**Product**
A benchtop three-axis liquid autosampler with its own peristaltic pump, for laboratories that run plasma spectrometers.

**Who needs it and why**
Analysts feed the spectrometer by hand, tube after tube. They want to load a day's samples and walk away.

**Volume and cost**
- 200 a year
- Factory cost at most 2,000 dollars each, with any tooling spread over one year

**Samples**
- At least 180 places, of which at least 12 take 50 mL tubes and the rest 15 mL tubes
- 15 mL tubes: 17 mm across, 115 to 118 long, caps up to 22. 50 mL tubes: 30 across, 116 long, caps up to 35
- Samples run uncapped, but capped tubes may stand among them
- Tubes are loaded away from the instrument
- The probe leaves no more than 3 mm of liquid in a tube
- From any tube to any other, lift and dip included, in 6 s
- The probe's whole wetted length is rinsed between samples
- No metal touches the sample
- Probe and line weigh up to 50 g
- Room for two 500 mL rinse bottles, 84 across and 128 high

**Pump**
- Two channels, up to 100 rpm
- Takes two-stop pump tubes with a 0.85 mm wall
- Tubes are changed without tools, and the squeeze is adjustable

**Bench**
- Within 850 wide, 550 deep and 500 high, in every position of the moving parts
- At most 20 kg without samples

**Environment and safety**
- Dilute nitric and hydrochloric acid, as drips and fumes
- A spill must not reach mains parts
- IEC 61010-1

**Connections**
- Mains 100 to 240 V by an IEC C14 inlet; rated power 75 W
- Two serial ports (D-sub 9) and one USB type B

---

**What the tubes dictate**

I start with the racks. A 15 mL tube is 17 across and runs open, so I pitch the holes at 21.5 by 21. Eight columns of twelve, plus one column of seven 50 mL places, make 103 places in a rack 216 x 264. Two racks give 206. The price is that the widest caps touch, 22 mm at this pitch and 35 mm at the 50 mL column's 34.5, so such tubes can fill only every other place when capped. The two bottles stand to the right of the racks.

The probe must reach almost to the bottom of a cone. With its tip 2 mm above the inner bottom, the cone is about 1.9 mm in radius and the tip 0.8, so I have 1.1 mm to miss by. The tube's play in its hole takes 0.25, and about 0.55 at its foot, since it can lean. The rack's on its pins takes 0.3, and about 0.7 at a corner, since it can also turn. At the worst place that is more than I have, so the tip must push the loose tube aside there; to be tested. The racks' pin holes must also shrink from 4.6 to 4.2, which cuts the 0.7 to about 0.25.

Caps reach 162 above the bench. The tip must therefore travel from 46 to at least 172, and I give Z 132 mm of stroke. X gets 445 and Y 242, which leaves every place, and the rinse well, at least 4.5 mm inside the stops.

**Carrying a probe over two racks**

One layout slides the racks in Y under a fixed beam. Rack depth plus stroke, 264 + 242 = 506 mm, just fits the 550 allowed, but every move would jerk up to 192 x 15 + 14 x 50 mL = 3.6 litres in open tubes. A portal with a second rail in front would fit, but racks would have to be lifted over that rail, and it would stand where samples drip.

I choose a column that travels in X behind a low housing, with an arm that rises on it and reaches forward. The column's neck leaves the housing through a slot at the rear. A slot in the top would let drips fall on the drive.

The cantilever's worst case is a stall at the arm's tip. The Z drive can push 55 N at 393 mm from its screw, which is 21.6 N m. On two guide blocks 43 apart that is 500 N each, against 2,550 that a block bears. At the X rails the lever is 328 mm, so 18 N m. On two rails 70 apart this becomes a pull and a push of about 260 N. A single 12 mm rail would have to take it across its own width, as 1.5 kN.

**Three drives**

- **X:** An 8 mm lead screw would have to turn at 1,875 rpm for 250 mm/s. A belt on a 20-tooth pulley moves 40 mm a turn and needs 375. About 2.5 kg moves, so 2.5 m/s² takes 6 N plus friction. The 0.4 N m stepper gives 32 N running.
- **Z:** The arm weighs about 9 N. On such a belt it would turn the motor with 57 N mm when the power fails. On a screw of 8 mm lead it is 11 N mm before friction, which I expect the motor's detent to hold, so I fit no brake. That isn't shown; if the arm sinks in a power-off test, Z needs one. At half current the motor gives 42 N running.
- **Y:** Slider, probe and line weigh about 0.1 kg. A 28 mm stepper gives 10 N running through a belt inside the arm.

The probe hangs beside the arm, on a slider whose tongue comes out through the side wall. A slot underneath would be simpler, but belt and rail dust would fall into open tubes. The probe is PFA-covered, and its slider and gland are PVDF.

**Structure and acid**

The tray is PVC. Solid, 542 x 440 x 28 is 9.3 kg, nearly half the mass allowed, so it is pocketed underneath down to a 7 mm skin, 5 under the racks. PVC creeps under screw heads. Two aluminium end plates carry the X axis, and under each a stainless bar spreads the screws' 3.8 kN to about 7.5 MPa on average.

On the end plates stands the backbone, a 6 mm aluminium plate on edge with both rails on it. The main board hangs on its front, 55 above the tray and clear of spills. The column is a 60 x 30 tube round a milled spine that carries the Z rail. The arm is a 32 x 32 tube.

The rinse well is a polypropylene block behind the rear bottle. Liquid rises round the probe and runs over a weir 152 above the bench. The fully dipped probe is therefore rinsed as far up as a tube filled to that level wets it, 6 to 9 mm below the small tubes' rims.

**The pump gets its own box**

Behind its panel the pump motor with its mount needs 81 mm, and the housing has 78.6 inside. A separate box also keeps the mains away from the samples. A 57 mm stepper turns the rotor directly and gives 0.7 N m running. At the rollers' outer radius, 19.5 mm, that is 36 N for both channels. What two tubes need I must measure.

Each channel is a cartridge that hooks under one spacer and snaps under another. A cam sets the gap over the rollers from 1.3 to 2.1; two tube walls are 1.7. The side plates are PVC, so the head's screws clamp only steel sleeves.

The box opens from above, so I assume that liquid gets in. The shelf that carries the pump's driver board is also a pan under all the hatch's seams, and a pipe leads a spill past the supply and out below. Chassis, cover and hatch are each earthed by a wire.

**How 200 a year are made**

A mould at, say, 20,000 dollars adds 100 to each unit, a twentieth of the cost aim, for one cover. So nothing is moulded. Covers are laser-cut and folded sheet, which asks for straight bends and broken edges that hold powder. Structural pieces are milled from aluminium plate, with the faces that must be parallel cut in one set-up. Column and arm use stock tube. Racks are white acrylic, cut and cemented. Rollers, cam pins and sleeves are turned, and cartridges are milled from PVDF plate. Guides, belts, lead screw, motors, bearings, home switches and the enclosed 24 V, 75 W supply are bought.

**Cables that move**

A drag chain of 18 mm radius carries a flat harness to a junction board beside the column's foot. From there a flat cable hangs in a rolling loop inside the column and leaves on top of the arm's support. A partition keeps it off the lead screw. A keyed cable links the two boxes. A rocker switch cuts the sampler's drives and drops the pump's run line. The stop button sits in the pump box's front, above the head, and breaks the 24 V line between the supply and both boards. It latches, and once it is released the controller must make no move until a new run is started; that firmware isn't in the model yet.

**Assembly and service**

The tray gets its dowels and end plates, then the finished X axis. Board and rear panels follow. The column is built open, the arm is pushed on and screwed from behind, and its cable is laid and tied before the tube slides down over everything. Once racks, bottles and rinse well are out and the probe stands at the front, the housing cover pulls off to the front, while the ports stay wired. Racks, rinse well and pump cartridges come out by hand.

**Check against the brief**

- Places: met, 206, of which 14 for 50 mL.
- Loading: met, the racks lift out once the probe is parked over the rinse well.
- Capped tubes among the samples: met, the tip passes 10 mm over them.
- Liquid left: 2.1 mm in a centred tube; with all the play to one side, to be tested.
- Tube to tube: 2.5 s for lift and dip plus 1.6 s across is 4.1 s at full speed. Ramps come on top; to be tested.
- Rinsing: met for tubes filled no higher than the weir; 15 mL stands 10 mm below it.
- No metal on the sample: met, it touches only the PFA probe and the user's tubing.
- Probe and line of 50 g: met, even 10 m/s² takes 1 N plus friction, of 10 N at the slide.
- Bottles: met, both stand on the tray with at least 1 mm all round.
- Pump: two channels and adjustment met, 1.3 to 2.1 round the tube's 1.7; tool-free change hangs on the snap, and that and the torque at 100 rpm are to be tested.
- Size: met. 731 wide with the column at its right end, where it overhangs the tray by 24; 474 deep; 429 high with the probe up, which leaves the user's line 71 to bend in.
- Mass: estimated at 16 kg, to be weighed.
- Acid and spills: to be tested. Hydrochloric acid pits stainless steel, so the probe's slider and the pump head must be rinsed after a drip. Nitric acid attacks acetal, and rinsing doesn't keep fumes off, so slider, gland, lead nut and the pump head's adapter, rollers, cartridges, tracks and cams are PVDF, which costs more. Before release the cartridges' snap, the rollers' wear and the nut's friction and wear must be tested in it.
- IEC 61010-1: not met yet by the probe, the rest to be tested. The Z drive can push its 1.6 mm tip into a hand with 55 N and not notice it, and the rocker switch sits behind the pump box, so a stop button in that box's front cuts all drives. It helps only once somebody presses it. Before release the racks also need an interlocked screen, or the Z drive a harmless force limit; the risk assessment must choose, and neither is in the model.
- Mains inlet: met, a C14 and a 100 to 240 V supply. Ports: not met yet; the panel has their three openings, but the board is drawn without its connectors, which must be chosen and fitted.
- Rated power of 75 W: to be tested. The supply can give 75 W, and its own losses come on top. If the inlet draws more, the motor currents must drop.
- Cost: not costed; parts and hours must be summed against the 2,000 dollars before release. Stock tube, folded sheet, bought guides and no moulds serve it.

Weak spots that stay open: the axes run without encoders, so a probe driven into a forgotten cap is not noticed; Z must get one. The rack recess catches spills but has no drain; whether wiping will do I must still ask the buyer. Fumes are held off only by wipers, bearing shields and overlapping covers, and scratched steel will rust, so the covers need a sheet other than plain steel, chosen by a fume test.

design.py (build123d, millimetres) builds the pieces and their assembly, and ends with product, the parts list, where each made piece names the folder of its shop programs. Its other words: bodies: what moves as one, the first standing still; joins: how the copies of a body hold; joints: a tree, each at 0 in the pose drawn; after: joints that move first; holds_by: the pair that keeps a setting, or hand, or load; stops: copies that meet at the end of a range; couples: gears, screws, belts and cables; cables: drawn only; order: each copy with the way it comes from, and how far; show: about six seconds of the product at work; carries: the load of its use; yearly: how many are made in a year; spec: the ratings, loads, sizes and flows of such a product; drives: what moves each axis; tools: tool points with their payload; unit: two parts of one bought reducer or screw. Part 1 of 4:

FILE: design.py
"""Benchtop three-axis liquid autosampler with its peristaltic pump box."""

import math

from build123d import *


RIGHT, LEFT, BACK, FRONT, UP, DOWN = (1, 0, 0), (-1, 0, 0), (0, 1, 0), (0, -1, 0), (0, 0, 1), (0, 0, -1)


def grid(xs, ys, zs):
    """Every combination of the given coordinates; each is a number or several."""
    many = lambda v: [v] if isinstance(v, (int, float)) else list(v)
    return [(x, y, z) for x in many(xs) for y in many(ys) for z in many(zs)]


def both(half, middle=0):
    return middle - half, middle + half


def row(middle, pitch, count):
    return [middle + pitch * (k - (count - 1) / 2) for k in range(count)]


def polar(radius, degrees, centre=(0, 0)):
    return centre[0] + radius * math.cos(math.radians(degrees)), centre[1] + radius * math.sin(math.radians(degrees))


# ---- Standard sizes
PITCH = {2: 0.4, 2.5: 0.45, 3: 0.5, 4: 0.7, 5: 0.8, 6: 1, 8: 1.25}  # ISO metric coarse
CLEAR = {2: 2.4, 2.5: 2.9, 3: 3.4, 4: 4.5, 5: 5.5}  # ISO 273, medium
CLINCH_HOLE = {3: 4.2, 4: 5.4}
STEEL, LIGHT, FLAG = 1.2, 1, 0.8  # sheet: steel covers, aluminium covers, stainless flag and cable guides
LEAD_IN = 0.4
EDGE_BREAK = 0.2  # on the cut edges of covers that are too large for the tumbler
DOWEL, DOWEL_FIT, PVC_GRIP = (3, 10), 0.02, 0.05  # a dowel's holes are reamed this much under and over its size; a press fit in PVC is tighter
SPACER, SWITCH_LIFT = 6, 11  # the boards, and the Z home switch, stand this far off their seat
POSTS = {"Board post": (SPACER, 4), "Junction post": (SPACER, 5), "Switch post": (SWITCH_LIFT, 6)}  # body and stud
BOARD, PLUG = 1.6, 7
NEMA11 = dict(side=28.2, holes=23, screw=2.5, pilot=22, shaft=5)
NEMA17 = dict(side=42.3, holes=31, screw=3, pilot=22, shaft=5)
NEMA23 = dict(side=56.4, holes=47.14, screw=4, pilot=38.1, shaft=6.35)
MGN7 = dict(wide=7, high=4.8, pitch=15, screw=2, sink=2.3, top=8, gap=1.5, across=17, long=30.8, holes=(13, 12), deep=2.5)
MGN9 = dict(wide=9, high=6.5, pitch=20, screw=3, sink=3.5, top=10, gap=2, across=20, long=39.9, holes=(16, 15), deep=3)
MGN12 = dict(wide=12, high=8, pitch=25, screw=3, sink=4.5, top=13, gap=3, across=27, long=34.7, holes=(15, 20), deep=3.5)
BELT_WIDE, BELT_BACK, BELT_PITCH, BELT_TOOTH = 6, 0.65, 2, 0.75  # GT2
IDLER_LONG = 10
SWITCH_LONG, SWITCH_WIDE, SWITCH_THICK, SWITCH_SLOT, SWITCH_HOLES, SWITCH_HOLES_AT = 16, 13.4, 6, 6, 8, 12.5
BUFFER_D, BUFFER_HIGH, PAD = 7, 4.5, 3
SADDLE_BASE, SADDLE_TIE, SADDLE_HIGH = 2, 9, 8.5  # cable tie saddle: where its tie holds the leads, from its screw
CLIP_TAB, CLIP_REACH, CLIP_HIGH, CLIP_WIDE = 1.6, 5.5, 1.9, 6  # P-clip: its tab, and where it holds a lead, from its screw
LINK_HOLE, BUSH_D = 16, 16  # GX16 panel socket; a cable bush that passes a 3-way JST XH plug
RIBBON, LAYER = 1, 1.1  # thickness of the high-flex flat cables, and the room that one takes under a tie

# ---- Tray; origin: middle of its top front edge
FOOT_HIGH, FOOT_SEAT = 5, 2.4
TRAY_WIDE, TRAY_DEEP, TRAY_THICK, TRAY_CORNER, TRAY_EDGE = 542, 440, 28, 25, 3
TRAY_SKIN, TRAY_RIM, TRAY_RIB, TRAY_POCKETS = 7, 14, 8, (4, 3)
TRAY_FEET = grid(both(220), (50, TRAY_DEEP - 50), -TRAY_THICK)
BAR_WIDE, BAR_LONG, BAR_THICK, BAR_POCKET = 8, 70, 5, 12  # under each end plate a steel bar spreads the screws' 3.8 kN on the PVC: 7 MPa
DECK = FOOT_HIGH + TRAY_THICK
TRAY = Location((0, 0, DECK))

# ---- Racks, tubes and bottles; a rack's origin: middle of its lower front edge
RACK_WIDE, RACK_DEEP, RACK_HIGH, RACK_WALL, RACK_PLATE, RACK_GROOVE = 216, 264, 73, 6, 3, 2
RACK_X, RACK_Y, RACK_RECESS, RACK_PLAY = (-147, 70), 22, 2, 0.5
RACK_FLOOR, RACK_FLOOR_THICK, RACK_SHELVES = 7, 5, (33, 63)
RACK_PINS, RACK_PIN, RACK_PIN_HOLE = ((-65, 128), (85, 128)), (4, 24), 4.6  # off centre, so that a rack seats one way round only
HAND_SLOT, HAND_SLOT_Z = (72, 15), 51.5
SMALL_X, SMALL_Y, SMALL_HOLE = row(20.75, 21.5, 8), row(RACK_DEEP / 2, 21, 12), 17.5
LARGE_X, LARGE_Y, LARGE_HOLE = -86.5, row(RACK_DEEP / 2, 34.5, 7), 30.5
TALL_TUBE, SHORT_TUBE, LARGE_TUBE = 118, 115, 116
RACKS = [Location((x, RACK_Y, DECK - RACK_RECESS)) for x in RACK_X]
BOTTLES = grid(228, (100, 205), 0)
WELL_AT, WELL_X, WELL_Y, WELL_HIGH, WELL_WALL, WELL_SOCKET, WELL_PLAY = (202, 258), (-8, 26), both(9), 144, 2.5, 20, 0.15  # behind the rear bottle
WELL_BORE, WELL_FLOOR, WELL_WEIR, WELL_GUTTER, WELL_DRAIN_X, WELL_PORTS = 10, 29, 139, 133, 13, (33, 57)  # the weir stands 10 over a full 15 mL sample
BARBS = {"Barb": (5, 10, 2), "Drain barb": (8, 8, 5)}  # thread, its length, and bore

# ---- Housing; origin: middle of its lower front edge
HOUSING_WIDE, HOUSING_DEEP, HOUSING_HIGH, HOUSING_Y = 540, 81, 152, 290
HOUSING_IN = HOUSING_WIDE / 2 - STEEL
HOUSING = Location((0, HOUSING_Y, DECK))
HOUSING_STRIP = 12  # the cover's left end is this deep; the port panel closes the rest
REAR_SLOT, REAR_LIP = (25, 49), 9  # the carriage's neck runs between two panels
REAR = Location((0, HOUSING_Y + HOUSING_DEEP, DECK))

# ---- X axis; origin: on the rail seats, midway between the rails
X_Y, X_Z = 346, 130
X_DRIVE = Location((0, X_Y, X_Z))
X_FLOOR, X_REAR = DECK - X_Z, HOUSING_Y + HOUSING_DEEP - STEEL - X_Y
BACKBONE_Y, BACKBONE_Z = (-5, 1), (-47, 49)
BACKBONE_RELIEF_X, BACKBONE_RELIEF_Z = both(252), -42  # leaves the drag chain 10 of headroom
END_THICK, END_FRONT = 8, -52
END_X = HOUSING_IN - END_THICK / 2
END_FOOT_Y, END_FRONT_Z, END_UPPER_Z, END_LOWER_Z = (-42, 8), both(40), (-28, 30), (-92, -80)
END_DOWEL, END_DOWEL_Y, END_DOWEL_PROUD = (4, 20), (-30, -4), 8
END_SCREWS, END_DOWELS, BARS = (grid(both(END_X), [X_Y + y for y in ys], 0) for ys in (END_FOOT_Y, END_DOWEL_Y, [sum(END_FOOT_Y) / 2]))  # on the tray
END_COVER_YZ, END_PORT_YZ = ((-48, -65), (12, 15)), ((12, 15), (12, -65), (-38, -55))
X_RAIL_Z, X_RAIL_LONG, X_RAIL_HOLES = both(35), 515, 21
X_RAIL_SCREW_X = row(0, MGN12["pitch"], X_RAIL_HOLES)[::2]
X_TEETH, X_PULLEY_R, X_BELT_Y, X_MOTOR_X, X_IDLER_X = 20, 6.1, 6, 244, -249
X_PLATE_THICK = 4
X_MOTOR_Y = BACKBONE_Y[0] - X_PLATE_THICK
X_PLATE_SCREWS = grid(both(15), 0, both(25))
X_SWITCH_X, X_SWITCH_Z, X_LEAD_HOLE = -222, -14.2, (-248, BACKBONE_Y[0], -16.5)
CARRIAGE_X, CARRIAGE_WIDE, CARRIAGE_Y, CARRIAGE_Z = -10, 70, (13, 21), 50
CARRIAGE = X_DRIVE * Location((CARRIAGE_X, 0, 0))
X_BLOCK_X = both(17.5)
X_BLOCK_SCREWS = [p for x in X_BLOCK_X for z in X_RAIL_Z for p in grid(both(MGN12["holes"][0] / 2, x), CARRIAGE_Y[1], both(MGN12["holes"][1] / 2, z))]
NECK_LEFT, NECK_Y, NECK_BOTTOM = -15, 28, -70
NECK_SCREWS, NECK_DOWELS = grid(both(10), NECK_Y, (-65, -55)), grid((0, 30), NECK_Y, -55)
CLAMP_X = -3.5  # at either end stop the belt block stays 3 from the pulley, wherever the motor is set
CLAMP_WIDE, CLAMP_Y, CLAMP_BOTTOM, CLAMP_PLATE = 24, (2, 16), -3, 1.5
CLAMP_SCREWS, CLAMP_FIXINGS = grid(both(8.5), 12.8, X_PULLEY_R + BELT_BACK), grid(both(3.5), CLAMP_Y[1], 1.5)
CLAMP = CARRIAGE * Location((CLAMP_X, 0, 0))
X_FLAG_X, X_FLAG_SCREWS = (-4, 14), grid((1, 9), CARRIAGE_Y[0], -8.3)
X_END = END_X - END_THICK / 2 - PAD - CARRIAGE_WIDE / 2
X_RANGE = [-X_END - CARRIAGE_X, X_END - CARRIAGE_X]
CHAIN, CHAIN_WIDE, CHAIN_R, CHAIN_END, CHAIN_FLOOR = 11, 25, 18, 22, 2
CHAIN_SUNK, CHAIN_TROUGH_X = 2, (-20, 250)  # its lower run lies in a trough in the tray
CHAIN_Y, CHAIN_Z = CARRIAGE_Y[0] - 1 - CHAIN_WIDE / 2, X_FLOOR - CHAIN_SUNK + CHAIN / 2 + 2 * CHAIN_R
CHAIN_SCREW_X, CHAIN_LOOP_X = (0, 7), 119  # the loop stays between the end links and the end plate over the whole stroke
CHAIN_SEAT, CHAIN_BRACKET, CHAIN_BRACKET_SUNK = CHAIN_Z - CHAIN / 2, 6, 4.5
CHAIN_BRACKET_SCREWS = grid(both(3.5), NECK_Y, CHAIN_SEAT - CHAIN_BRACKET / 2)
HARNESS_X, HARNESS_NOTCH = -25.5, 20

# ---- Main board, upright on the backbone and clear of spills, with its ports and the switch in the housing's left end
MAIN_BOARD_SIZE, MAIN_BOARD_HOLES = (170, 90), grid(row(10, 65, 3), both(35), 0)
MAIN_BOARD_X, MAIN_BOARD_Z = MAIN_BOARD_SIZE[0] / 2 - HOUSING_IN + 0.3, BACKBONE_RELIEF_Z + MAIN_BOARD_SIZE[1] / 2
SERIAL_Z, SERIAL_PEGS, USB_Z = (-26, 10), (25, 9.12), 36  # D-sub 9 and USB type B, right angle
MAIN_SOCKETS = dict(power=(-64, -28), pump=(-16, -34), x_home=(-38, 30), x_motor=(24, -33), harness=(74.5, 14))
MAIN_BOARD = X_DRIVE * Plane((MAIN_BOARD_X, BACKBONE_Y[0] - SPACER, MAIN_BOARD_Z), x_dir=RIGHT, z_dir=FRONT).location
PORTS_Y, POWER_SWITCH_YZ, LINK_YZ, LINK_WINDOW = BACKBONE_Y[0] - SPACER - BOARD - 6, (-34.5, 40), (-20, -72), 26

# ---- Column and Z axis; origin: on the lead screw, level with the top of the column plate
COLUMN_X, COLUMN_Y, COLUMN_Z = 38, 411, 188
COLUMN = Location((COLUMN_X, COLUMN_Y, COLUMN_Z))
TUBE_X, TUBE_Y, TUBE_FOOT, TUBE_TOP, TUBE_WALL, CAP = both(15), (-34, 26), -26, 204.6, 1.5, 2
CAP_Z, CAP_BRIM = 198, TUBE_TOP + 0.4  # the cap seats on the spine and its brim stays clear of the tube, so its screws bend nothing
PLATE_X, PLATE_Y, PLATE_BOTTOM = (-94, 21.5), (-37, -32), X_Z + NECK_BOTTOM - COLUMN_Z
BOX_REAR, BOX_TOP, BOX_SCREW_Z = 28, -12, (-105, -42)
SPINE_X, SPINE_FACE, SPINE_FOOT_X, SPINE_FOOT_Z = (-9, TUBE_X[1] - TUBE_WALL), -24, both(19), (-93, -29.5)
SPINE_Y = (PLATE_Y[1] + SPINE_FACE) / 2
SPINE_SCREWS = grid(both(14), PLATE_Y[0], (-35.5, -67))
CAP_SCREWS, TUBE_SCREWS = grid((-1.5, 6.5), SPINE_Y, CAP_Z), grid(TUBE_X[1], SPINE_Y, (-22.5, -16.5))
Z_RANGE, Z_RAIL_LONG, Z_RAIL_HOLES, Z_SLIDE_Z, Z_BLOCK_PITCH = [-59, 73], 214, 11, 72, 43  # the arm stops a finger's gap of 25 over the column plate
Z_BLOCK_Z, Z_RAIL_Z = both(Z_BLOCK_PITCH / 2, Z_SLIDE_Z), Z_SLIDE_Z + sum(Z_RANGE) / 2
Z_RAIL_SCREW_Z = row(Z_RAIL_Z, MGN9["pitch"], Z_RAIL_HOLES)[::2]
Z_BUFFERS = grid(-5.5, SPINE_FACE, both((Z_RANGE[1] - Z_RANGE[0] + Z_BLOCK_PITCH + MGN9["long"] + BUFFER_D) / 2, Z_RAIL_Z))
Z_BEARING_Z, Z_PLATE_Z, Z_SEAT, Z_FIXING_X = (-52, -40), (-88, -82), 1, both(10)
FOOT_BEARING_SEAT, CAP_SEAT = 16, 10.99
Z_KEEPER_X, Z_COUPLING_Z, Z_LEAD = both(11.2), (-78, -53), 8
Z_CARRIAGE_X, Z_CARRIAGE_Y, Z_CARRIAGE_Z, Z_FIN = both(12), (SPINE_FACE + MGN9["top"], -5.6, 12), both(33.5, Z_SLIDE_Z), (2, 6)
Z_HEAD, Z_BLOCK_SEAT = (Z_SLIDE_Z, Z_CARRIAGE_Z[1] + Z_FIN[1]), Z_CARRIAGE_Y[1] - 3
Z_BLOCK_SCREWS = [p for z in Z_BLOCK_Z for p in grid(both(MGN9["holes"][1] / 2), Z_BLOCK_SEAT, both(MGN9["holes"][0] / 2, z))]
TONGUE_Y, TONGUE_ROOT_X, TONGUE_ROOT_Z, TONGUE_CORNER, TUBE_SLOT_TOP = (15, 23), -3.5, 79, 3, 193
NUT_D, NUT_FLANGE, NUT_SCREW_X = 10.2, 3.5, both(8)
Z_SWITCH_X, Z_SWITCH_Z = 6.5, Z_CARRIAGE_Z[1] + Z_RANGE[1] + 1
Z_SWITCH_POSTS = grid(both(SWITCH_HOLES / 2, Z_SWITCH_X), SPINE_FACE, Z_SWITCH_Z + SWITCH_HOLES_AT)
DUCT_Y, DUCT_Z, DUCT_WIDE, DUCT_DEEP = -29.9, (-21, 184), 2.6, 2.4  # the Z home switch's lead lies in a groove in the spine's left edge, under a strip
DUCT_COVER_Z, DUCT_SCREWS = (-10, 170), grid(SPINE_X[0], -26.3, row(80, 56, 4))
Z_LEAD_X, Z_LEAD_Y, Z_CLIP, TUBE_NOTCH_YZ = -11.3, SPINE_FACE - 2, (-27, PLATE_Y[1], -31), (-22, -15)  # it leaves through the cap above, and by a notch and a clip below
LOOP_Y, LOOP_WIDE, LOOP_Z, LOOP_TURN_Z, LOOP_BEND = sum(TONGUE_Y) / 2, 7, 30, 92, TONGUE_CORNER + RIBBON / 2  # the arm's flat cable hangs in a rolling loop behind a partition
GUIDE_X, GUIDE_Y, GUIDE_Z, GUIDE_STEP_XZ, GUIDE_TIE_Z = (-8, 11.8), (13.5, 24), (Z_BEARING_Z[0], 98), (TONGUE_ROOT_X + 1.5, -10), (-30, 72)
GUIDE_SCREWS = grid((-4.5, 5.5), GUIDE_Y[0], -47.5)
CARRIER_X, CARRIER_Y, CARRIER_TIE_Z, CARRIER_END, TIE_NOTCH = (-11.4, 9.5), (5.6, Z_CARRIAGE_Y[2]), 61, -8, 3.2
CARRIER_SCREWS = grid((-1, 6), sum(CARRIER_Y) / 2, Z_HEAD[0])
LOWER_SADDLE = (2, LOOP_Y, Z_PLATE_Z[1])
JUNCTION_SIZE, JUNCTION_AT, JUNCTION_HOLES = (54, 60), (-61, -55), grid(both(22.5), both(25.5), 0)
JUNCTION_SOCKETS = dict(harness=(0, -16), z_motor=(-12, -3), y_motor=(-12, 7), y_home=(-11, 17), z_home=(9, 17))
JUNCTION = COLUMN * Plane((JUNCTION_AT[0], PLATE_Y[1] + SPACER, JUNCTION_AT[1]), x_dir=LEFT, z_dir=BACK).location

# ---- Arm and Y axis; origin: on the arm's axis, under the Y motor
ARM_X, ARM_Y, ARM_Z = 2, 399, 288
ARM = Location((ARM_X, ARM_Y, ARM_Z))
ARM_ON_COLUMN = (ARM_X - COLUMN_X, ARM_Y - COLUMN_Y, ARM_Z - COLUMN_Z)
ARM_SIDE, ARM_TIP, MOTOR_COVER_TOP = 32, -379, 60.5
ROOT_Y, ARM_REAR = (-22, TONGUE_Y[0] - ARM_ON_COLUMN[1]), TONGUE_Y[1] - ARM_ON_COLUMN[1]
ARM_OUT, ARM_IN = ARM_SIDE / 2, ARM_SIDE / 2 - TUBE_WALL
ARM_SCREW_Y, ARM_CAP_SCREW = row(-224, 82, 4), (-375, -6.5)
BRACKET_THICK, BRACKET_FRONT, BRACKET_STEP, BRACKET_HIGH, BRACKET_SCREW = (4, 3), -66, -46, 30, (-36, -1)
BRACKET_FIXINGS = grid(ARM_OUT + BRACKET_THICK[1], 5, both(8))
ROOT_SCREWS, ROOT_DOWELS, ROOT_SCREW_SUNK = grid(both(10.5), ARM_REAR, both(10.5)), grid(both(10.5), ROOT_Y[1], 0), 4.3
ARM_SPINE_X, ARM_SPINE_HIGH, ARM_SPINE_SCREWS, ARM_SPINE_DOWELS = 10.5, 28, grid(ARM_IN, (-58, -28), -8), grid(ARM_IN, (-62, -26), -1.5)
LEDGE_FRONT, LEDGE_TOP, MOTOR_COVER_SCREWS = -66, -9, grid(both(3.5), ARM_REAR, 9)
RIBBON_CLAMP_X, RIBBON_CLAMP_SCREWS, RIBBON_SQUEEZE = both(7), grid(both(3.5), ROOT_Y[1] - 3, ARM_OUT), 0.2
TONGUE_TOP = ARM_ON_COLUMN[2] + ARM_OUT - RIBBON + RIBBON_SQUEEZE  # as the column sees it
Y_LEAD_X, Y_LEAD_GROOVE, Y_CLIP_Y, MOTOR_CLIP = -11.5, 5, -36, (-6, -NEMA11["side"] / 2, 34)  # the Y home switch's lead goes down outside the belt
Y_LEAD_HOLE, Y_CLIP = (Y_LEAD_X, ROOT_Y[0] + 1.5, ARM_OUT), (Y_LEAD_X + CLIP_REACH, Y_CLIP_Y, LEDGE_TOP)
Y_RANGE, Y_RAIL_Z, Y_RAIL_LONG, Y_RAIL_HOLES, Y_BLOCK_Y = [-116, 126], -5.5, 272, 18, -224
Y_RAIL_Y = Y_BLOCK_Y + sum(Y_RANGE) / 2
Y_RAIL_SCREW_Y = [y for half in row(Y_RAIL_Y, MGN7["pitch"] * Y_RAIL_HOLES / 2, 2) for y in row(half, MGN7["pitch"], Y_RAIL_HOLES // 2)[::2]]
Y_BUFFERS = grid(ARM_SPINE_X, both((Y_RANGE[1] - Y_RANGE[0] + MGN7["long"] + BUFFER_D) / 2, Y_RAIL_Y), 0)
Y_TEETH, Y_PULLEY_R, Y_BELT_Z, Y_IDLER_Y, Y_IDLER_SCREW_Z = 16, 4.85, 7, -367, (-9, -2)
SLIDER_X = (-Y_PULLEY_R - BELT_BACK, ARM_SPINE_X - MGN7["top"])
SLIDER_SCREW_Y, SLIDER_SCREW_Z = both(MGN7["holes"][0] / 2, Y_BLOCK_Y), both(MGN7["holes"][1] / 2, Y_RAIL_Z)
Y_FLAG = 2
Y_SWITCH_X, Y_SWITCH_Y = SLIDER_X[0] - Y_FLAG / 2, -72
PROBE_X, PROBE_Y, PROBE_D, PROBE_Z = -28, -249, 2.5, (-183, 68)  # at the foot of the Z stroke its tip is 2 above the tubes' bottoms
COLLAR_D, COLLAR_Z = 4.5, (-11, -7)
GLAND_D, GLAND_Z, GLAND_NOSE, GLAND_THREAD = 6, (COLLAR_Z[1], 16), 0.5, 10
SLIDER_Z, SLIDER_BOSS, SLIDER_TONGUE_Y, SLIDER_TONGUE_Z = (-14, 2), 4.5, (2, 12), (-4, 2)
SLIDER_POST_Z, GROOVE_D = (Y_BELT_Z - BELT_WIDE / 2 - 0.5, Y_BELT_Z + BELT_WIDE / 2 + 1), 1.3  # the belt's round teeth lie in drilled grooves
SLIDER_GROOVES = grid(BELT_TOOTH - GROOVE_D / 2 - Y_PULLEY_R - PROBE_X, row(Y_BLOCK_Y - PROBE_Y, BELT_PITCH, 9), SLIDER_POST_Z[1])

# ---- Pump box; origin: middle of the chassis's lower front edge
PUMP_X, PUMP_Y, PLINTH_THICK = -357, 6, 31
PUMP_WIDE, PUMP_DEEP, PUMP_HIGH, PUMP_FLANGE = 156, 268, 209, 16
PUMP_OUT, PUMP_IN = PUMP_WIDE / 2, PUMP_WIDE / 2 - STEEL
CHASSIS_X = PUMP_IN - 0.3  # room for the bends' scatter and the powder coat
PUMP = Location((PUMP_X, PUMP_Y, FOOT_HIGH + PLINTH_THICK))
PUMP_FEET = grid(both(45), (42, PUMP_DEEP - 42), 0)
PUMP_SCREW_YZ = [(y, z) for y in (9, PUMP_DEEP - 9) for z in (55, 176.5)] + [(y, 9) for y in (66, PUMP_DEEP - 66)]
HATCH_Y, HATCH_Z, HATCH_GAP, HATCH_SCREW_YZ = (40, 179), 126, 0.6, ((45, 131), (110, 131))
PORT_Y, PORT_HEIGHT, PORT_D, HATCH_STEP_Y = 164, 143, 13, 155
SHELF_Y, SHELF_Z, SHELF_LIP = (30, 208), (110, 138), 10
DRAIN_XY, DRAIN_D, DRAIN_WALL, DRIP_LIP = (-62, 110), 8, 1, 10
VENTS, VENT = grid(row(40.5, 9, 6), row(125, 47, 3), 0), (34, 3.5)  # none is over a mains part
SUPPLY_Y, SUPPLY_SIZE, SUPPLY_SCREWS = 155, (97, 99, 30), grid(0, both(27.5), 0)
TERMINALS = dict(zip(("L", "N", "earth", "-V", "+V"), grid(row(-12, 9.5, 5), SUPPLY_SIZE[1] / 2 - 1, 12)))
INLET_XZ, INLET_SCREWS, PUMP_LINK_XZ, EARTH_XZ = (-35, 66), both(20), (40, 40), (0, 28)
INLET_BODY = (27, 47, 22)
STOP_XZ, STOP_D, STOP_DEEP = (52, 186), 22, 26  # the stop button, in front; a cartridge lifts out below it, and the shelf passes behind it
SHELF_STUD, HATCH_STUD, LUG, LUG_LONG, EARTH_NUT = (-52, SHELF_Y[1], 129), (-PUMP_OUT, 66, 160), 0.8, 14, 4  # earthing, on walls and over the shelf's brim
EARTH_LAND, EARTH_WASHER = 14, 0.5  # round each earth stud both faces stay bare of powder, and a serrated washer bites the steel
DRIVER_SIZE, DRIVER_Y, DRIVER_HOLES, DRIVER_LIFT = (72, 56), 100, grid(both(31), both(23), 0), 8
DRIVER_SOCKETS = dict(power=(-17, 20), link=(1, 22), motor=(18, 22))
DRIVER = PUMP * Location((0, DRIVER_Y, SHELF_Z[0] + DRIVER_LIFT))

# ---- Pump head; origin: on the shaft in the chassis's front face, z toward the user
HEAD_Z = 55.5
HEAD = PUMP * Plane((0, 0, HEAD_Z), x_dir=RIGHT, z_dir=FRONT).location
ADAPTER, HEAD_PLATE, HEAD_GAP, HEAD_RECESS, HEAD_SEAT, MOUNT = 3, 9, 19, 2, 18.94, 25
HEAD_REAR, HEAD_FRONT = ADAPTER + HEAD_PLATE, ADAPTER + HEAD_PLATE + HEAD_GAP
HEAD_BEARING_Z = (HEAD_REAR - HEAD_RECESS, HEAD_FRONT + HEAD_RECESS)  # the rotor's flanges turn in recesses, so the rollers span both cartridges
HEAD_OUTLINE = [(-44, 25.5, 3), (-44, -34.5, 3), (8.5, -34.5, 2), (8.5, -25.5, 2), (26.5, -25.5, 2), (44, -9.5, 2), (44, 25.5, 3)]
HEAD_SCREW_XY, ADAPTER_SCREW_XY, STACK_HOLE_X = [(x, -12.5) for x in both(32.5)], [(x, 14) for x in both(32.5)], both(19)
HEAD_SPACER_D, ADAPTER_HOLE, LATCH_XY, LATCH_D, LATCH_STUB = 5.5, 6, (41, -1.7), 5, 3
HEAD_COLLAR, HEAD_BUSH_D, HEAD_SCREW_BORE, HEAD_SCREW_Z = (7.5, 1.5), 4.7, 3.1, HEAD_FRONT + HEAD_PLATE - 3.5  # the screws clamp bush and spacer on the chassis, and no plastic
ROLLERS, ROLLER_D, ROLLER_CIRCLE, ROTOR_ANGLE, TANG = 8, 8, 15.5, 45, 3
ROTOR_FLANGE, ROTOR_PLAY, ROTOR_RIM, ROTOR_CORE, ROTOR_SHOULDER, JOURNAL, END_FLOAT = 1.5, 0.5, 38, 20, 10.5, 8.005, 0.2  # journals to k5
COUPLING_Z, COUPLING_SCREW_Z, COUPLING_BORE = (-16, 3.5), -11, (NEMA23["shaft"] + 0.02, 11.5)
CARTRIDGE, CAM_THICK, CAM_XY, CAM_R, CAM_THROW, CAM_RANGE = 9.3, 4, (27, 40.5), 10, 2.5, [-14.5, 21]
CAM_PLAY, CAM_BORE, CAM_PIN, CAM_PIN_HEAD, CAM_GRIP = 0.2, 5, (10, 4.94, 3), 1, 0.06  # the pin's head, journal and shank
CAM_WASHER, CAM_WASHER_GAP = (5.3, 10, 0.2, 1.2), 0.8  # curved spring washer: bore, diameter, thickness and free height; 29 N a mm, so 12 N as fitted
LATCH_LEG, LATCH_NOSE, LATCH_PLAY = 2.8, 1, 0.4  # the spring leg; its nose wraps this far past the spacer's middle
CARTRIDGE_Z = [HEAD_REAR + HEAD_GAP * k / 2 + (HEAD_GAP / 2 - CARTRIDGE) / 2 for k in range(2)]
TRACK_R, KNUCKLE_XY, KNUCKLE_D, KEEPER = 21.1, (-32.5, 20), 7, (2.5, 8)
CARTRIDGE_LEFT, TRACK_TOP, TRACK_LEDGE = -40.5, CAM_XY[1] - CAM_R, 26
TRACK_DROP, TRACK_LIFT = 0.89, 0.83  # degrees: without a tube the track hangs down on its ledge; a tube lifts it as far as the open cam lets it
TUBE_NOTCH, TUBE_NOTCH_X, TUBE_COLLAR = 3, 26.3, (5.2, 1.5)  # two-stop pump tube, wall 0.85, collars 5 across and 72 apart
TRACK_FOOT_X, TRACK_FOOT_Y = (22.5, 30.5), (-7, -3)


# ---- Features that many pieces use; each works on the part or sketch that is being built

def facing(point, way):
    """A place whose -z points along way: how a screw sits, and how a hole is drilled."""
    return Plane(point, x_dir=BACK if way[0] else RIGHT, z_dir=-Vector(way)).location


def block(x, y, z, mode=Mode.ADD):
    """A box between two x, two y and two z."""
    with Locations((sum(x) / 2, sum(y) / 2, sum(z) / 2)):
        Box(abs(x[1] - x[0]), abs(y[1] - y[0]), abs(z[1] - z[0]), mode=mode)


def rod(points, way, d, long, mode=Mode.ADD):
    with Locations(*[facing(p, way) for p in points]):
        Cylinder(d / 2, long, align=(Align.CENTER, Align.CENTER, Align.MAX), mode=mode)


def drill(points, way, d, deep):
    rod(points, way, d, deep, Mode.SUBTRACT)


def tap(points, way, size, deep, through=False):
    """A tapped hole; a blind one is drilled three pitches deeper."""
    drill(points, way, size, deep)
    if not through:
        drill(points, way, size - PITCH[size], deep + 3 * PITCH[size])


def countersink(points, way, size, deep):
    """For ISO 10642."""
    with Locations(*[facing(p, way) for p in points]):
        Cone(0, 1.12 * size, 1.12 * size, align=(Align.CENTER, Align.CENTER, Align.MAX), mode=Mode.SUBTRACT)
    drill(points, way, CLEAR[size], deep)


def counterbore(points, way, size, deep, seat):
    """For ISO 4762, whose head sits seat deep."""
    drill(points, way, CLEAR[size], deep)
    drill(points, way, {2.5: 5, 3: 6, 4: 7.5}[size], seat)


def seat(point, way, d, deep):
    """A bore for a bearing or a pilot, with its lead-in."""
    drill([point], way, d, deep)
    with Locations(facing(point, way)):
        Cone(d / 2, d / 2 + LEAD_IN, LEAD_IN, align=(Align.CENTER, Align.CENTER, Align.MAX), mode=Mode.SUBTRACT)


def outline(corners, mode=Mode.ADD):
    """A polygon through (u, v) or (u, v, corner radius)."""
    with BuildSketch() as shape:
        turning = sum(a[0] * b[1] - a[1] * b[0] for a, b in zip(corners, corners[1:] + corners[:1]))
        Polygon(*[c[:2] for c in corners[:: 1 if turning > 0 else -1]], align=None)
        for c in corners:
            if len(c) == 3:
                fillet(shape.vertices().sort_by_distance((*c[:2], 0))[0], c[2])
    add(shape.sketch, mode=mode)


def window(u, v, radius=0, mode=Mode.ADD):
    """A rectangle between two u and two v."""
    with Locations((sum(u) / 2, sum(v) / 2)):
        RectangleRounded(u[1] - u[0], v[1] - v[0], radius, mode=mode) if radius else Rectangle(u[1] - u[0], v[1] - v[0], mode=mode)


def across_x(x):
    """Sketch plane with u = y and v = z."""
    return Plane.YZ.offset(x)


def across_y(y):
    """Sketch plane with u = x and v = z; it extrudes toward the front."""
    return Plane.XZ.offset(-y)


def turned(profile):
    """A solid of revolution about z through (radius, z)."""
    with BuildSketch(Plane.XZ) as half:
        outline(profile)
    revolve(half.sketch, Axis.Z)


def flange(start, end, out, up, high, t, wings=(0, 0)):
    """A square bend of inside radius t and its leg. The outer corner runs from start to end; wings widen the leg to close a corner."""
    start, along = Vector(start), Vector(end) - Vector(start)
    way, normal = along.normalized(), Vector(out).cross(Vector(up))
    with BuildSketch(Plane(start, x_dir=out, z_dir=normal)) as bend:
        with Locations((-2 * t, 2 * t)):
            Circle(2 * t)
            Circle(t, mode=Mode.SUBTRACT)
        window((-2 * t, 0), (0, 2 * t), mode=Mode.INTERSECT)
    extrude(bend.sketch, along.length, dir=way)
    with BuildSketch(Plane(start - way * wings[0], x_dir=out, z_dir=normal)) as leg:
        window((-t, 0), (2 * t, high))
    extrude(leg.sketch, along.length + sum(wings), dir=way)


def break_edges(piece, t, by):
    """Chamfers both sides of each long cut face of a piece whose wall is t; with by = 0 they stay square, as they are cut."""
    if not by:
        return
    cut_faces = piece.faces().filter_by(GeomType.PLANE).filter_by(lambda f: 2 * f.area < t * sum(e.length for e in f.edges()))
    corners = []
    for face in cut_faces:
        for edge in face.edges().filter_by(GeomType.LINE).filter_by(lambda e: e.length > 5 * t):
            with BuildSketch(Plane(edge @ 0, x_dir=face.normal_at(), z_dir=edge % 0), mode=Mode.PRIVATE) as corner:
                RegularPolygon(by, 4)
            corners.append(extrude(corner.sketch, edge.length, mode=Mode.PRIVATE))
    add(corners, mode=Mode.SUBTRACT)


def moved(points, by):
    return [tuple(Vector(p) + Vector(by)) for p in points]


def inside(span, by):
    return span[0] + by, span[1] - by


def motor_holes(frame):
    return both(frame["holes"] / 2)


def switch_holes(middle):
    return both(SWITCH_HOLES / 2, middle)


# ---- Tray, racks and rinse well

def recess(x, y):
    """A rectangle with relieved corners, for a piece whose own corners are sharp."""
    window(x, y)
    with Locations(*grid(inside(x, 2), inside(y, 2), 0)):
        Circle(3.5)


def make_tray():
    well_x, well_y = ([middle + v for v in inside(span, -WELL_PLAY)] for middle, span in zip(WELL_AT, (WELL_X, WELL_Y)))
    chain = X_Y + CHAIN_Y
    with BuildPart() as tray:
        with BuildSketch():
            window(both(TRAY_WIDE / 2), (0, TRAY_DEEP), TRAY_CORNER)
        extrude(amount=-TRAY_THICK)
        fillet(tray.edges().group_by(Axis.Z)[-1] + tray.edges().group_by(Axis.Z)[0], TRAY_EDGE)
        with BuildSketch():  # the racks stand in a recess, each on two pins
            recess((RACK_X[0] - RACK_WIDE / 2 - RACK_PLAY, RACK_X[1] + RACK_WIDE / 2 + RACK_PLAY), (RACK_Y - RACK_PLAY, RACK_Y + RACK_DEEP + RACK_PLAY))
        extrude(amount=-RACK_RECESS, mode=Mode.SUBTRACT)
        drill([(rack + x, RACK_Y + y, 0) for rack in RACK_X for x, y in RACK_PINS], DOWN, RACK_PIN[0] - PVC_GRIP, TRAY_THICK)
        # Pockets underneath leave ribs, and a boss for each foot, for the rinse well and for the drag chain
        pitch = [(size - 2 * TRAY_RIM + TRAY_RIB) / n for size, n in zip((TRAY_WIDE, TRAY_DEEP), TRAY_POCKETS)]
        left, front, right, rib = well_x[0] - 8, well_y[0] - 8, TRAY_WIDE / 2 - TRAY_RIM, (TRAY_DEEP + pitch[1] - TRAY_RIB) / 2
        with BuildSketch(Plane.XY.offset(-TRAY_THICK)) as pockets:
            with Locations((0, TRAY_DEEP / 2)), GridLocations(*pitch, *TRAY_POCKETS):
                RectangleRounded(pitch[0] - TRAY_RIB, pitch[1] - TRAY_RIB, 14)
            with Locations(*[p[:2] for p in TRAY_FEET]):
                Circle(12, mode=Mode.SUBTRACT)
            window((left, right), (front, rib), mode=Mode.SUBTRACT)
            fillet([pockets.vertices().sort_by_distance((*corner, 0))[0] for corner in ((left, rib), (left, front), (right, front))], 14)
            with Locations((0, chain)):
                Circle(12, mode=Mode.SUBTRACT)
            fillet([pockets.vertices().sort_by_distance(corner)[0] for corner in grid(both(TRAY_RIB / 2), both(12, chain), 0)], 14)
        extrude(amount=TRAY_THICK - TRAY_SKIN, mode=Mode.SUBTRACT)
        tap(TRAY_FEET, UP, 4, 12)
        with BuildSketch(Plane.XY.offset(-TRAY_THICK)), Locations(*BARS):
            SlotCenterToCenter(BAR_LONG, BAR_WIDE + 0.4, rotation=90)
        extrude(amount=BAR_POCKET, mode=Mode.SUBTRACT)
        drill(END_SCREWS, DOWN, CLEAR[4], TRAY_THICK)
        drill(END_DOWELS, DOWN, END_DOWEL[0] - PVC_GRIP, TRAY_THICK)
        with BuildSketch():  # the drag chain's trough
            window(CHAIN_TROUGH_X, both(CHAIN_WIDE / 2 + 1, chain), 8.5)
        extrude(amount=-CHAIN_SUNK, mode=Mode.SUBTRACT)
        tap(grid(CHAIN_SCREW_X, chain, -CHAIN_SUNK), DOWN, 3, 7)
        with BuildSketch():  # the rinse well's socket, and its drain
            recess(well_x, well_y)
        extrude(amount=-WELL_SOCKET, mode=Mode.SUBTRACT)
        drill([(sum(well_x) / 2, WELL_AT[1], 0)], DOWN, 4.5, TRAY_THICK)
    return tray.part


def make_clamp_bar():
    """Stock bar 8 x 5; the end plate's screws draw it up under the tray. Origin: middle of its top"""
    with BuildPart() as bar:
        block(both(BAR_WIDE / 2), both(BAR_LONG / 2), (-BAR_THICK, 0))
        drill(grid(0, both((END_FOOT_Y[1] - END_FOOT_Y[0]) / 2), 0), DOWN, CLEAR[4], BAR_THICK)
    return bar.part


def make_rack_wall():
    with BuildPart() as wall:
        with BuildSketch(across_y(RACK_WALL)):
            outline([(-RACK_WIDE / 2, 0), (RACK_WIDE / 2, 0), (RACK_WIDE / 2, RACK_HIGH, 5), (-RACK_WIDE / 2, RACK_HIGH, 5)])
            with Locations((0, HAND_SLOT_Z)):
                SlotOverall(*HAND_SLOT, mode=Mode.SUBTRACT)
        extrude(amount=RACK_WALL)
        for z, thick in ((RACK_FLOOR, RACK_FLOOR_THICK), *((z, RACK_PLATE) for z in RACK_SHELVES)):  # the plates are cemented into grooves
            block(both(RACK_WIDE / 2), (RACK_WALL - RACK_GROOVE, RACK_WALL), (z, z + thick + 0.2), Mode.SUBTRACT)
    return wall.part


def make_rack_floor():
    with BuildPart() as floor:
        with BuildSketch():
            window(both(RACK_WIDE / 2), (RACK_WALL - RACK_GROOVE, RACK_DEEP - RACK_WALL + RACK_GROOVE))
            with Locations(RACK_PINS[0]):  # a hole and a slot for the tray's pins
                Circle(RACK_PIN_HOLE / 2, mode=Mode.SUBTRACT)
            with Locations(RACK_PINS[1]):
                SlotCenterToCenter(3, RACK_PIN_HOLE, mode=Mode.SUBTRACT)
        extrude(amount=RACK_FLOOR_THICK)
    return floor.part


def make_rack_plate():
    with BuildPart() as plate:
        with BuildSketch():
            window(both(RACK_WIDE / 2), (RACK_WALL - RACK_GROOVE, RACK_DEEP - RACK_WALL + RACK_GROOVE))
            with Locations(*grid(SMALL_X, SMALL_Y, 0)):
                Circle(SMALL_HOLE / 2, mode=Mode.SUBTRACT)
            with Locations(*grid(LARGE_X, LARGE_Y, 0)):
                Circle(LARGE_HOLE / 2, mode=Mode.SUBTRACT)
        extrude(amount=RACK_PLATE)
    return plate.part


def make_rinse_well():
    """Rinse liquid rises round the probe, and spills over a weir into a drain of its own. It lifts out of the tray for cleaning. Origin: under the probe"""
    basin_x, basin_y, (inlet, outlet) = inside(WELL_X, WELL_WALL), inside(WELL_Y, WELL_WALL), grid(WELL_X[1], 0, WELL_PORTS)
    (small, thread_long, _), (large, _, _) = BARBS.values()
    with BuildPart() as well:
        block(WELL_X, WELL_Y, (0, WELL_HIGH))
        for left, floor in ((basin_x[0], WELL_WEIR), (WELL_BORE / 2 + WELL_WALL, WELL_GUTTER)):
            with BuildSketch(Plane.XY.offset(floor)):
                window((left, basin_x[1]), basin_y, 4.2)
            extrude(amount=WELL_HIGH - floor, mode=Mode.SUBTRACT)
        drill([(0, 0, WELL_WEIR)], DOWN, WELL_BORE, WELL_WEIR - WELL_FLOOR)
        drill([(WELL_DRAIN_X, 0, WELL_GUTTER)], DOWN, WELL_BORE, WELL_GUTTER - WELL_PORTS[1] + 5)
        tap([inlet], LEFT, small, thread_long + 2)
        drill([inlet], LEFT, small - PITCH[small], WELL_X[1])
        tap([outlet], LEFT, large, WELL_X[1] - WELL_DRAIN_X, through=True)
    return well.part


# ---- Housing

def make_housing_cover(edge_break=EDGE_BREAK):
    t, x, top = STEEL, HOUSING_WIDE / 2, HOUSING_HIGH
    with BuildPart() as cover:
        block(both(x - 2 * t), (0, t), (0, top - 2 * t))
        flange((2 * t - x, 0, top), (x - 2 * t, 0, top), UP, BACK, HOUSING_DEEP, t, (2 * t, 2 * t))
        for side, way, deep in ((-1, LEFT, HOUSING_STRIP), (1, RIGHT, HOUSING_DEEP)):
            flange((side * x, 0, 0), (side * x, 0, top - 2 * t), way, BACK, deep, t, (0, t - 0.2))
        drill([(-x, X_Y + y - HOUSING_Y, z - X_FLOOR) for y, z in END_COVER_YZ], RIGHT, CLEAR[3], HOUSING_WIDE)
        break_edges(cover, t, edge_break)
    return cover.part


def rear_panel(bottom, top, screws):
    """A rear panel, with a lip along its top that passes between the end plates"""
    t, lip = STEEL, END_X - END_THICK / 2 - 1
    block(both(HOUSING_IN - 0.5), (-t, 0), (bottom, top - 2 * t))
    flange((-lip, 0, top), (lip, 0, top), UP, FRONT, REAR_LIP, t)
    drill(grid(both(END_X), 0, [z - X_FLOOR for z in screws]), FRONT, CLEAR[3], t)


def make_upper_panel(edge_break=EDGE_BREAK):
    with BuildPart() as panel:
        rear_panel(REAR_SLOT[1], HOUSING_HIGH - STEEL, END_UPPER_Z)
        break_edges(panel, STEEL, edge_break)
    return panel.part


def make_lower_panel(edge_break=EDGE_BREAK):
    with BuildPart() as panel:
        rear_panel(0, REAR_SLOT[0], END_LOWER_Z)
        break_edges(panel, STEEL, edge_break)
    return panel.part


def make_port_panel():
    """The housing's left end, out of the carriage's way; it stays wired when the cover comes off. Origin: the X axis's"""
    face, (switch_y, switch_z) = -HOUSING_WIDE / 2, POWER_SWITCH_YZ
    with BuildPart() as panel:
        with BuildSketch(across_x(face)):
            window((HOUSING_Y + HOUSING_STRIP + 0.3 - X_Y, X_REAR + STEEL), (X_FLOOR, X_FLOOR + HOUSING_HIGH - STEEL - 0.2), 1)
            window(both(6.45, switch_y), both(9.6, switch_z), mode=Mode.SUBTRACT)
            with Locations(LINK_YZ):
                Circle(LINK_HOLE / 2 + 0.1, mode=Mode.SUBTRACT)
            for z in SERIAL_Z:  # D-sub 9
                window(both(7, PORTS_Y - 0.5), both(16, MAIN_BOARD_Z + z), 1, Mode.SUBTRACT)
            window(both(6.25, PORTS_Y), both(6.75, MAIN_BOARD_Z + USB_Z), 1, Mode.SUBTRACT)  # USB type B
        extrude(amount=STEEL)
        drill([(face, *p) for p in END_PORT_YZ], RIGHT, CLEAR[3], STEEL)
    return panel.part


def make_end_plate():
    """Dowelled to the tray; the backbone sits on its step"""
    face, (step, top) = BACKBONE_Y[1], BACKBONE_Z
    with BuildPart() as plate:
        with BuildSketch(across_x(0)):
            outline([(END_FRONT, X_FLOOR), (X_REAR, X_FLOOR), (X_REAR, top), (face, top), (face, step), (END_FRONT, step, 8)])
            with Locations((face - 1.5, step + 1.5)):
                Circle(2.75, mode=Mode.SUBTRACT)
            with Locations(LINK_YZ):  # room for the link socket and its nut
                Circle(LINK_WINDOW / 2, mode=Mode.SUBTRACT)
        extrude(amount=END_THICK / 2, both=True)
        tap(grid(0, END_FOOT_Y, X_FLOOR), UP, 4, 12)
        drill(grid(0, END_DOWEL_Y, X_FLOOR), UP, END_DOWEL[0] + DOWEL_FIT, END_DOWEL_PROUD + 2)
        tap(grid(0, face, END_FRONT_Z), BACK, 4, 12)
        tap(grid(0, X_REAR, END_UPPER_Z + END_LOWER_Z), FRONT, 3, 6)
        tap([(-END_THICK / 2, y, z) for y, z in sorted({*END_COVER_YZ, *END_PORT_YZ})], RIGHT, 3, END_THICK, through=True)
    return plate.part


# ---- X axis

def make_backbone():
    front, face = BACKBONE_Y
    thick = face - front
    with BuildPart() as backbone:
        with BuildSketch(across_y(face)):
            window(both(HOUSING_IN - 0.3), BACKBONE_Z)
            window(BACKBONE_RELIEF_X, (X_FLOOR, BACKBONE_RELIEF_Z), 6, Mode.SUBTRACT)
            with Locations((X_MOTOR_X, 0)):
                SlotOverall(23, 19, mode=Mode.SUBTRACT)
        extrude(amount=thick)
        seat(X_LEAD_HOLE, BACK, BUSH_D, thick)
        with BuildSketch(across_y(face)):  # each rail lies against the lower shoulder of its seat
            for z in X_RAIL_Z:
                window(both(X_RAIL_LONG / 2 + 3.3), (z - MGN12["wide"] / 2, z + MGN12["wide"] / 2 + 1), 3.2)
        extrude(amount=face, mode=Mode.SUBTRACT)
        tap(grid(X_RAIL_SCREW_X, face, X_RAIL_Z), FRONT, 3, thick, through=True)
        tap(moved(X_PLATE_SCREWS, (X_MOTOR_X, face, 0)) + [(X_IDLER_X, face, 0)], FRONT, 3, thick, through=True)
        tap(grid(X_SWITCH_X - SWITCH_HOLES_AT, face, switch_holes(X_SWITCH_Z)), FRONT, 3, thick, through=True)
        tap([(MAIN_BOARD_X + x, face, MAIN_BOARD_Z + z) for x, z, _ in MAIN_BOARD_HOLES], FRONT, 3, thick, through=True)
        drill(grid(both(END_X), face, END_FRONT_Z), FRONT, CLEAR[4], thick)
    return backbone.part


def make_x_motor_plate():
    """Its slots tension the belt. Origin: on the motor's face."""
    with BuildPart() as plate:
        with BuildSketch(across_y(X_PLATE_THICK)):
            RectangleRounded(44, 60, 3)
            with Locations(*[(x, z) for x, _, z in X_PLATE_SCREWS]):
                SlotOverall(7.4, CLEAR[3], mode=Mode.SUBTRACT)
        extrude(amount=X_PLATE_THICK)
        seat((0, 0, 0), BACK, NEMA17["pilot"] + 0.05, X_PLATE_THICK)
        countersink(grid(motor_holes(NEMA17), X_PLATE_THICK, motor_holes(NEMA17)), FRONT, 3, X_PLATE_THICK)
    return plate.part


def make_x_carriage():
    half, (front, back) = CARRIAGE_WIDE / 2, CARRIAGE_Y
    with BuildPart() as carriage:
        with BuildSketch(across_y(back)):
            outline([(-half, CARRIAGE_Z), (-half, -CARRIAGE_Z), (NECK_LEFT, -CARRIAGE_Z, 4), (NECK_LEFT, NECK_BOTTOM), (half, NECK_BOTTOM), (half, CARRIAGE_Z)])
        extrude(amount=back - front)
        block((NECK_LEFT, half), (back, NECK_Y), (NECK_BOTTOM, -CARRIAGE_Z))
        with BuildSketch(across_y(CLAMP_Y[1])):  # the belt block sits on this pocket's lower edge
            window(both(CLAMP_WIDE / 2 + 4, CLAMP_X), (CLAMP_BOTTOM, 16), 3.5)
        extrude(amount=CLAMP_Y[1] - front, mode=Mode.SUBTRACT)
        counterbore(X_BLOCK_SCREWS, FRONT, 3, back - front, 3)
        countersink([(CLAMP_X + x, back, z) for x, _, z in CLAMP_FIXINGS], FRONT, 3, back - front)
        tap(X_FLAG_SCREWS, BACK, 3, back - front, through=True)
        tap(NECK_SCREWS, FRONT, 4, NECK_Y - front, through=True)
        drill(NECK_DOWELS, FRONT, DOWEL[0] - DOWEL_FIT, NECK_Y - front)
        counterbore(CHAIN_BRACKET_SCREWS, FRONT, 3, NECK_Y - front, CHAIN_BRACKET_SUNK)
    return carriage.part

def make_chain_bracket():
    """A level seat for the drag chain's moving end, so that both ends hinge about the same axis."""
    with BuildPart() as bracket:
        block(both(CHAIN_END / 2), (CHAIN_Y - CHAIN_WIDE / 2, CARRIAGE_Y[0]), (CHAIN_SEAT - CHAIN_BRACKET, CHAIN_SEAT))
        tap(grid(CHAIN_SCREW_X, CHAIN_Y, CHAIN_SEAT), DOWN, 3, CHAIN_BRACKET, through=True)
        tap([(x, CARRIAGE_Y[0], z) for x, _, z in CHAIN_BRACKET_SCREWS], FRONT, 3, 7)
    return bracket.part


def make_belt_block():
    """Its grooves take the teeth of both ends of the X belt; the belt plate seats on the land behind them."""
    land = X_PULLEY_R + BELT_BACK
    with BuildPart() as clamp:
        block(both(CLAMP_WIDE / 2), CLAMP_Y, (CLAMP_BOTTOM, X_PULLEY_R))
        block(both(CLAMP_WIDE / 2), (X_BELT_Y + BELT_WIDE / 2 + 1, CLAMP_Y[1]), (X_PULLEY_R, land))
        with BuildSketch(Plane.XY.offset(X_PULLEY_R)):
            with Locations(*grid(row(0, BELT_PITCH, 11), CLAMP_Y[0], 0)):
                SlotOverall(15.5, 1.2, rotation=90)
        extrude(amount=-BELT_TOOTH, mode=Mode.SUBTRACT)
        tap(CLAMP_SCREWS, DOWN, 3, land - CLAMP_BOTTOM, through=True)
        tap(CLAMP_FIXINGS, FRONT, 3, 6)
    return clamp.part


def make_belt_plate():
    """Keeps the belt's teeth in their grooves. Origin: on the back of the belt."""
    with BuildPart() as plate:
        with BuildSketch():
            window(both(CLAMP_WIDE / 2), CLAMP_Y, 1)
        extrude(amount=CLAMP_PLATE)
        drill([(x, y, 0) for x, y, _ in CLAMP_SCREWS], UP, CLEAR[3], CLAMP_PLATE)
    return plate.part


def make_x_flag():
    t, face, low = FLAG, CARRIAGE_Y[0], X_SWITCH_Z - FLAG / 2
    with BuildPart() as flag:
        block(X_FLAG_X, (face - t, face), (low + 2 * t, CLAMP_BOTTOM - 1))
        flange((X_FLAG_X[0], face, low), (X_FLAG_X[1], face, low), DOWN, FRONT, face - 2, t)
        drill(X_FLAG_SCREWS, FRONT, CLEAR[3], t)
    return flag.part


# ---- Column and Z axis

def from_carriage(points, y):
    """Places on the X carriage, as the column sees them."""
    return [(x + CARRIAGE_X - COLUMN_X, y, z + X_Z - COLUMN_Z) for x, _, z in points]


JUNCTION_POSTS = [(JUNCTION_AT[0] + x, PLATE_Y[1], JUNCTION_AT[1] + y) for x, y, _ in JUNCTION_HOLES]


def make_column_plate():
    (left, right), (front, back), (x, _, z) = PLATE_X, PLATE_Y, from_carriage([(HARNESS_X, 0, CHAIN_Z)], 0)[0]
    thick, (near, far) = back - front, both(HARNESS_NOTCH / 2, x)
    notch = [(near, PLATE_BOTTOM), (near, z + 4, 3.2), (far, z + 4, 3.2), (far, PLATE_BOTTOM)]  # open, so that the harness is laid in with its plugs on
    with BuildPart() as plate:
        with BuildSketch(across_y(back)):
            outline([(left, 0), (left, PLATE_BOTTOM), *notch, (right, PLATE_BOTTOM), (right, BOX_TOP), (TUBE_X[1], BOX_TOP, 3.2), (TUBE_X[1], 0)])
        extrude(amount=thick)
        block(PLATE_X, (TUBE_Y[0] - 0.2, back), (TUBE_FOOT, 0), Mode.SUBTRACT)  # the tube stands in this rebate
        drill(from_carriage(NECK_SCREWS, front), BACK, CLEAR[4], thick)
        drill(from_carriage(NECK_DOWELS, front), BACK, DOWEL[0] + DOWEL_FIT, thick)
        countersink(SPINE_SCREWS, BACK, 4, thick)
        tap([*JUNCTION_POSTS, Z_CLIP], FRONT, 3, thick, through=True)
        for side, way in zip(PLATE_X, (RIGHT, LEFT)):
            tap(grid(side, (front + back) / 2, BOX_SCREW_Z), way, 2.5, 6)
    return plate.part


def make_column_spine():
    """Carries the Z rail, bearing and motor; the tube is screwed to its right edge"""
    front, thick = PLATE_Y[1], SPINE_FACE - PLATE_Y[1]
    (left, right), (heel, toe), (bottom, shoulder) = SPINE_X, SPINE_FOOT_X, SPINE_FOOT_Z
    with BuildPart() as spine:
        with BuildSketch(across_y(SPINE_FACE)):
            outline([(heel, bottom), (toe, bottom), (toe, shoulder, 1), (right, shoulder, 3), (right, CAP_Z), (left, CAP_Z), (left, shoulder, 3), (heel, shoulder, 1)])
        extrude(amount=thick)
        for low, high in (Z_BEARING_Z, Z_PLATE_Z):  # grooves locate the bearing block and the motor plate
            block(SPINE_FOOT_X, (SPINE_FACE - Z_SEAT, SPINE_FACE), (low, high + 0.1), Mode.SUBTRACT)
            counterbore(grid(Z_FIXING_X, front, (low + high) / 2), BACK, 3, thick, 3.3)
        tap([(x, front, z) for x, _, z in SPINE_SCREWS], BACK, 4, thick, through=True)
        tap(grid(0, SPINE_FACE, Z_RAIL_SCREW_Z) + Z_BUFFERS + Z_SWITCH_POSTS, FRONT, 3, thick, through=True)
        tap(moved(TUBE_SCREWS, (-TUBE_WALL, 0, 0)), LEFT, 3, 8)
        tap(CAP_SCREWS, DOWN, 3, 9)
        with BuildSketch(across_x(left)), Locations((DUCT_Y, sum(DUCT_Z) / 2)):
            SlotOverall(DUCT_Z[1] - DUCT_Z[0], DUCT_WIDE, rotation=90)
        extrude(amount=DUCT_DEEP, mode=Mode.SUBTRACT)
        tap(DUCT_SCREWS, RIGHT, 2, 5)
    return spine.part


def make_lead_cover():
    """Shuts the Z home switch's lead into the spine's groove"""
    with BuildPart() as cover:
        with BuildSketch(across_x(SPINE_X[0])):
            window((PLATE_Y[1] + 0.2, SPINE_FACE), DUCT_COVER_Z, 1)
        extrude(amount=-FLAG)
        drill(DUCT_SCREWS, LEFT, CLEAR[2], FLAG)
    return cover.part


def make_z_bearing_block():
    """Seat of the fixed bearing"""
    low, high = Z_BEARING_Z
    with BuildPart() as holder:
        with BuildSketch(Plane.XY.offset(low)):
            outline([(-15, SPINE_FACE - Z_SEAT), (15, SPINE_FACE - Z_SEAT), (15, GUIDE_Y[0], 3), (-15, GUIDE_Y[0], 3)])
        extrude(amount=high - low)
        seat((0, 0, high), DOWN, FOOT_BEARING_SEAT, 5)  # bearing 625
        drill([(0, 0, high)], DOWN, 13, high - low)
        tap(grid(Z_KEEPER_X, 0, high), DOWN, 4, high - low, through=True)
        tap(GUIDE_SCREWS, FRONT, 3, 5)
        tap(grid(Z_FIXING_X, SPINE_FACE - Z_SEAT, (low + high) / 2), BACK, 3, 8)
    return holder.part


def make_z_motor_plate():
    low, high = Z_PLATE_Z
    with BuildPart() as plate:
        with BuildSketch(Plane.XY.offset(low)):
            outline([(-21, SPINE_FACE - Z_SEAT), (21, SPINE_FACE - Z_SEAT), (21, LOOP_Y + 5, 4), (-21, LOOP_Y + 5, 4)])
        extrude(amount=high - low)
        seat((0, 0, low), UP, NEMA17["pilot"] + 0.05, high - low)
        drill(grid(motor_holes(NEMA17), motor_holes(NEMA17), low), UP, CLEAR[3], high - low)
        tap([LOWER_SADDLE], DOWN, 3, high - low, through=True)
        tap(grid(Z_FIXING_X, SPINE_FACE - Z_SEAT, (low + high) / 2), BACK, 3, 8)
    return plate.part


def make_sleeve(d, bore, long):
    r = d / 2
    with BuildPart() as sleeve:
        turned([(bore / 2, 0), (r - 0.3, 0), (r, 0.3), (r, long - 0.3), (r - 0.3, long), (bore / 2, long)])
    return sleeve.part


def make_z_spacer():
    """Between the coupling and the fixed bearing's inner ring"""
    return make_sleeve(8, 5.1, Z_BEARING_Z[1] - 5 - Z_COUPLING_Z[1])


def make_z_carriage():
    """Spans both rail blocks. Its tongue reaches through the column's slot, and the arm's whole rear face is bolted and dowelled to it; its fin trips the home switch"""
    (left, right), (front, step, back), (bottom, top), (low, high) = Z_CARRIAGE_X, Z_CARRIAGE_Y, Z_CARRIAGE_Z, Z_HEAD
    (near, far), (face, rear), end, under = both(Z_FIN[0] / 2, Z_SWITCH_X), TONGUE_Y, ARM_ON_COLUMN[0] - ARM_OUT, ARM_ON_COLUMN[2] - ARM_OUT
    with BuildPart() as carriage:
        with BuildSketch(across_y(step)):
            outline([(left, bottom), (right, bottom), (right, top), (far, top, 2.6), (far, high), (near, high), (near, top, 2.6), (left, top)])
        extrude(amount=step - front)
        block(Z_CARRIAGE_X, (step, back), Z_HEAD)
        block((left, TONGUE_ROOT_X), (back, face), (TONGUE_ROOT_Z, high))
        with BuildSketch(across_y(rear)):  # the flat cable wraps its round corner
            outline([(left, TONGUE_ROOT_Z), (TONGUE_ROOT_X, TONGUE_ROOT_Z), (TONGUE_ROOT_X, TONGUE_TOP, TONGUE_CORNER), (end, TONGUE_TOP), (end, under), (left, under, 4.2)])
        extrude(amount=rear - face)
        drill([(0, 0, high)], DOWN, NUT_D + 0.2, high - low)
        counterbore([(x, rear, z) for x, _, z in Z_BLOCK_SCREWS], FRONT, 3, rear - front, rear - Z_BLOCK_SEAT)
        tap(grid(NUT_SCREW_X, 0, high), DOWN, 3, high - Z_BLOCK_SCREWS[-1][2], through=True)
        tap(CARRIER_SCREWS, UP, 3, 5)
        counterbore(moved(ROOT_SCREWS, ARM_ON_COLUMN), FRONT, 4, rear - face, ROOT_SCREW_SUNK)
        drill(moved(ROOT_DOWELS, ARM_ON_COLUMN), BACK, DOWEL[0] - DOWEL_FIT, rear - face)
        tap(moved(MOTOR_COVER_SCREWS, ARM_ON_COLUMN), FRONT, 3, rear - face, through=True)
    return carriage.part
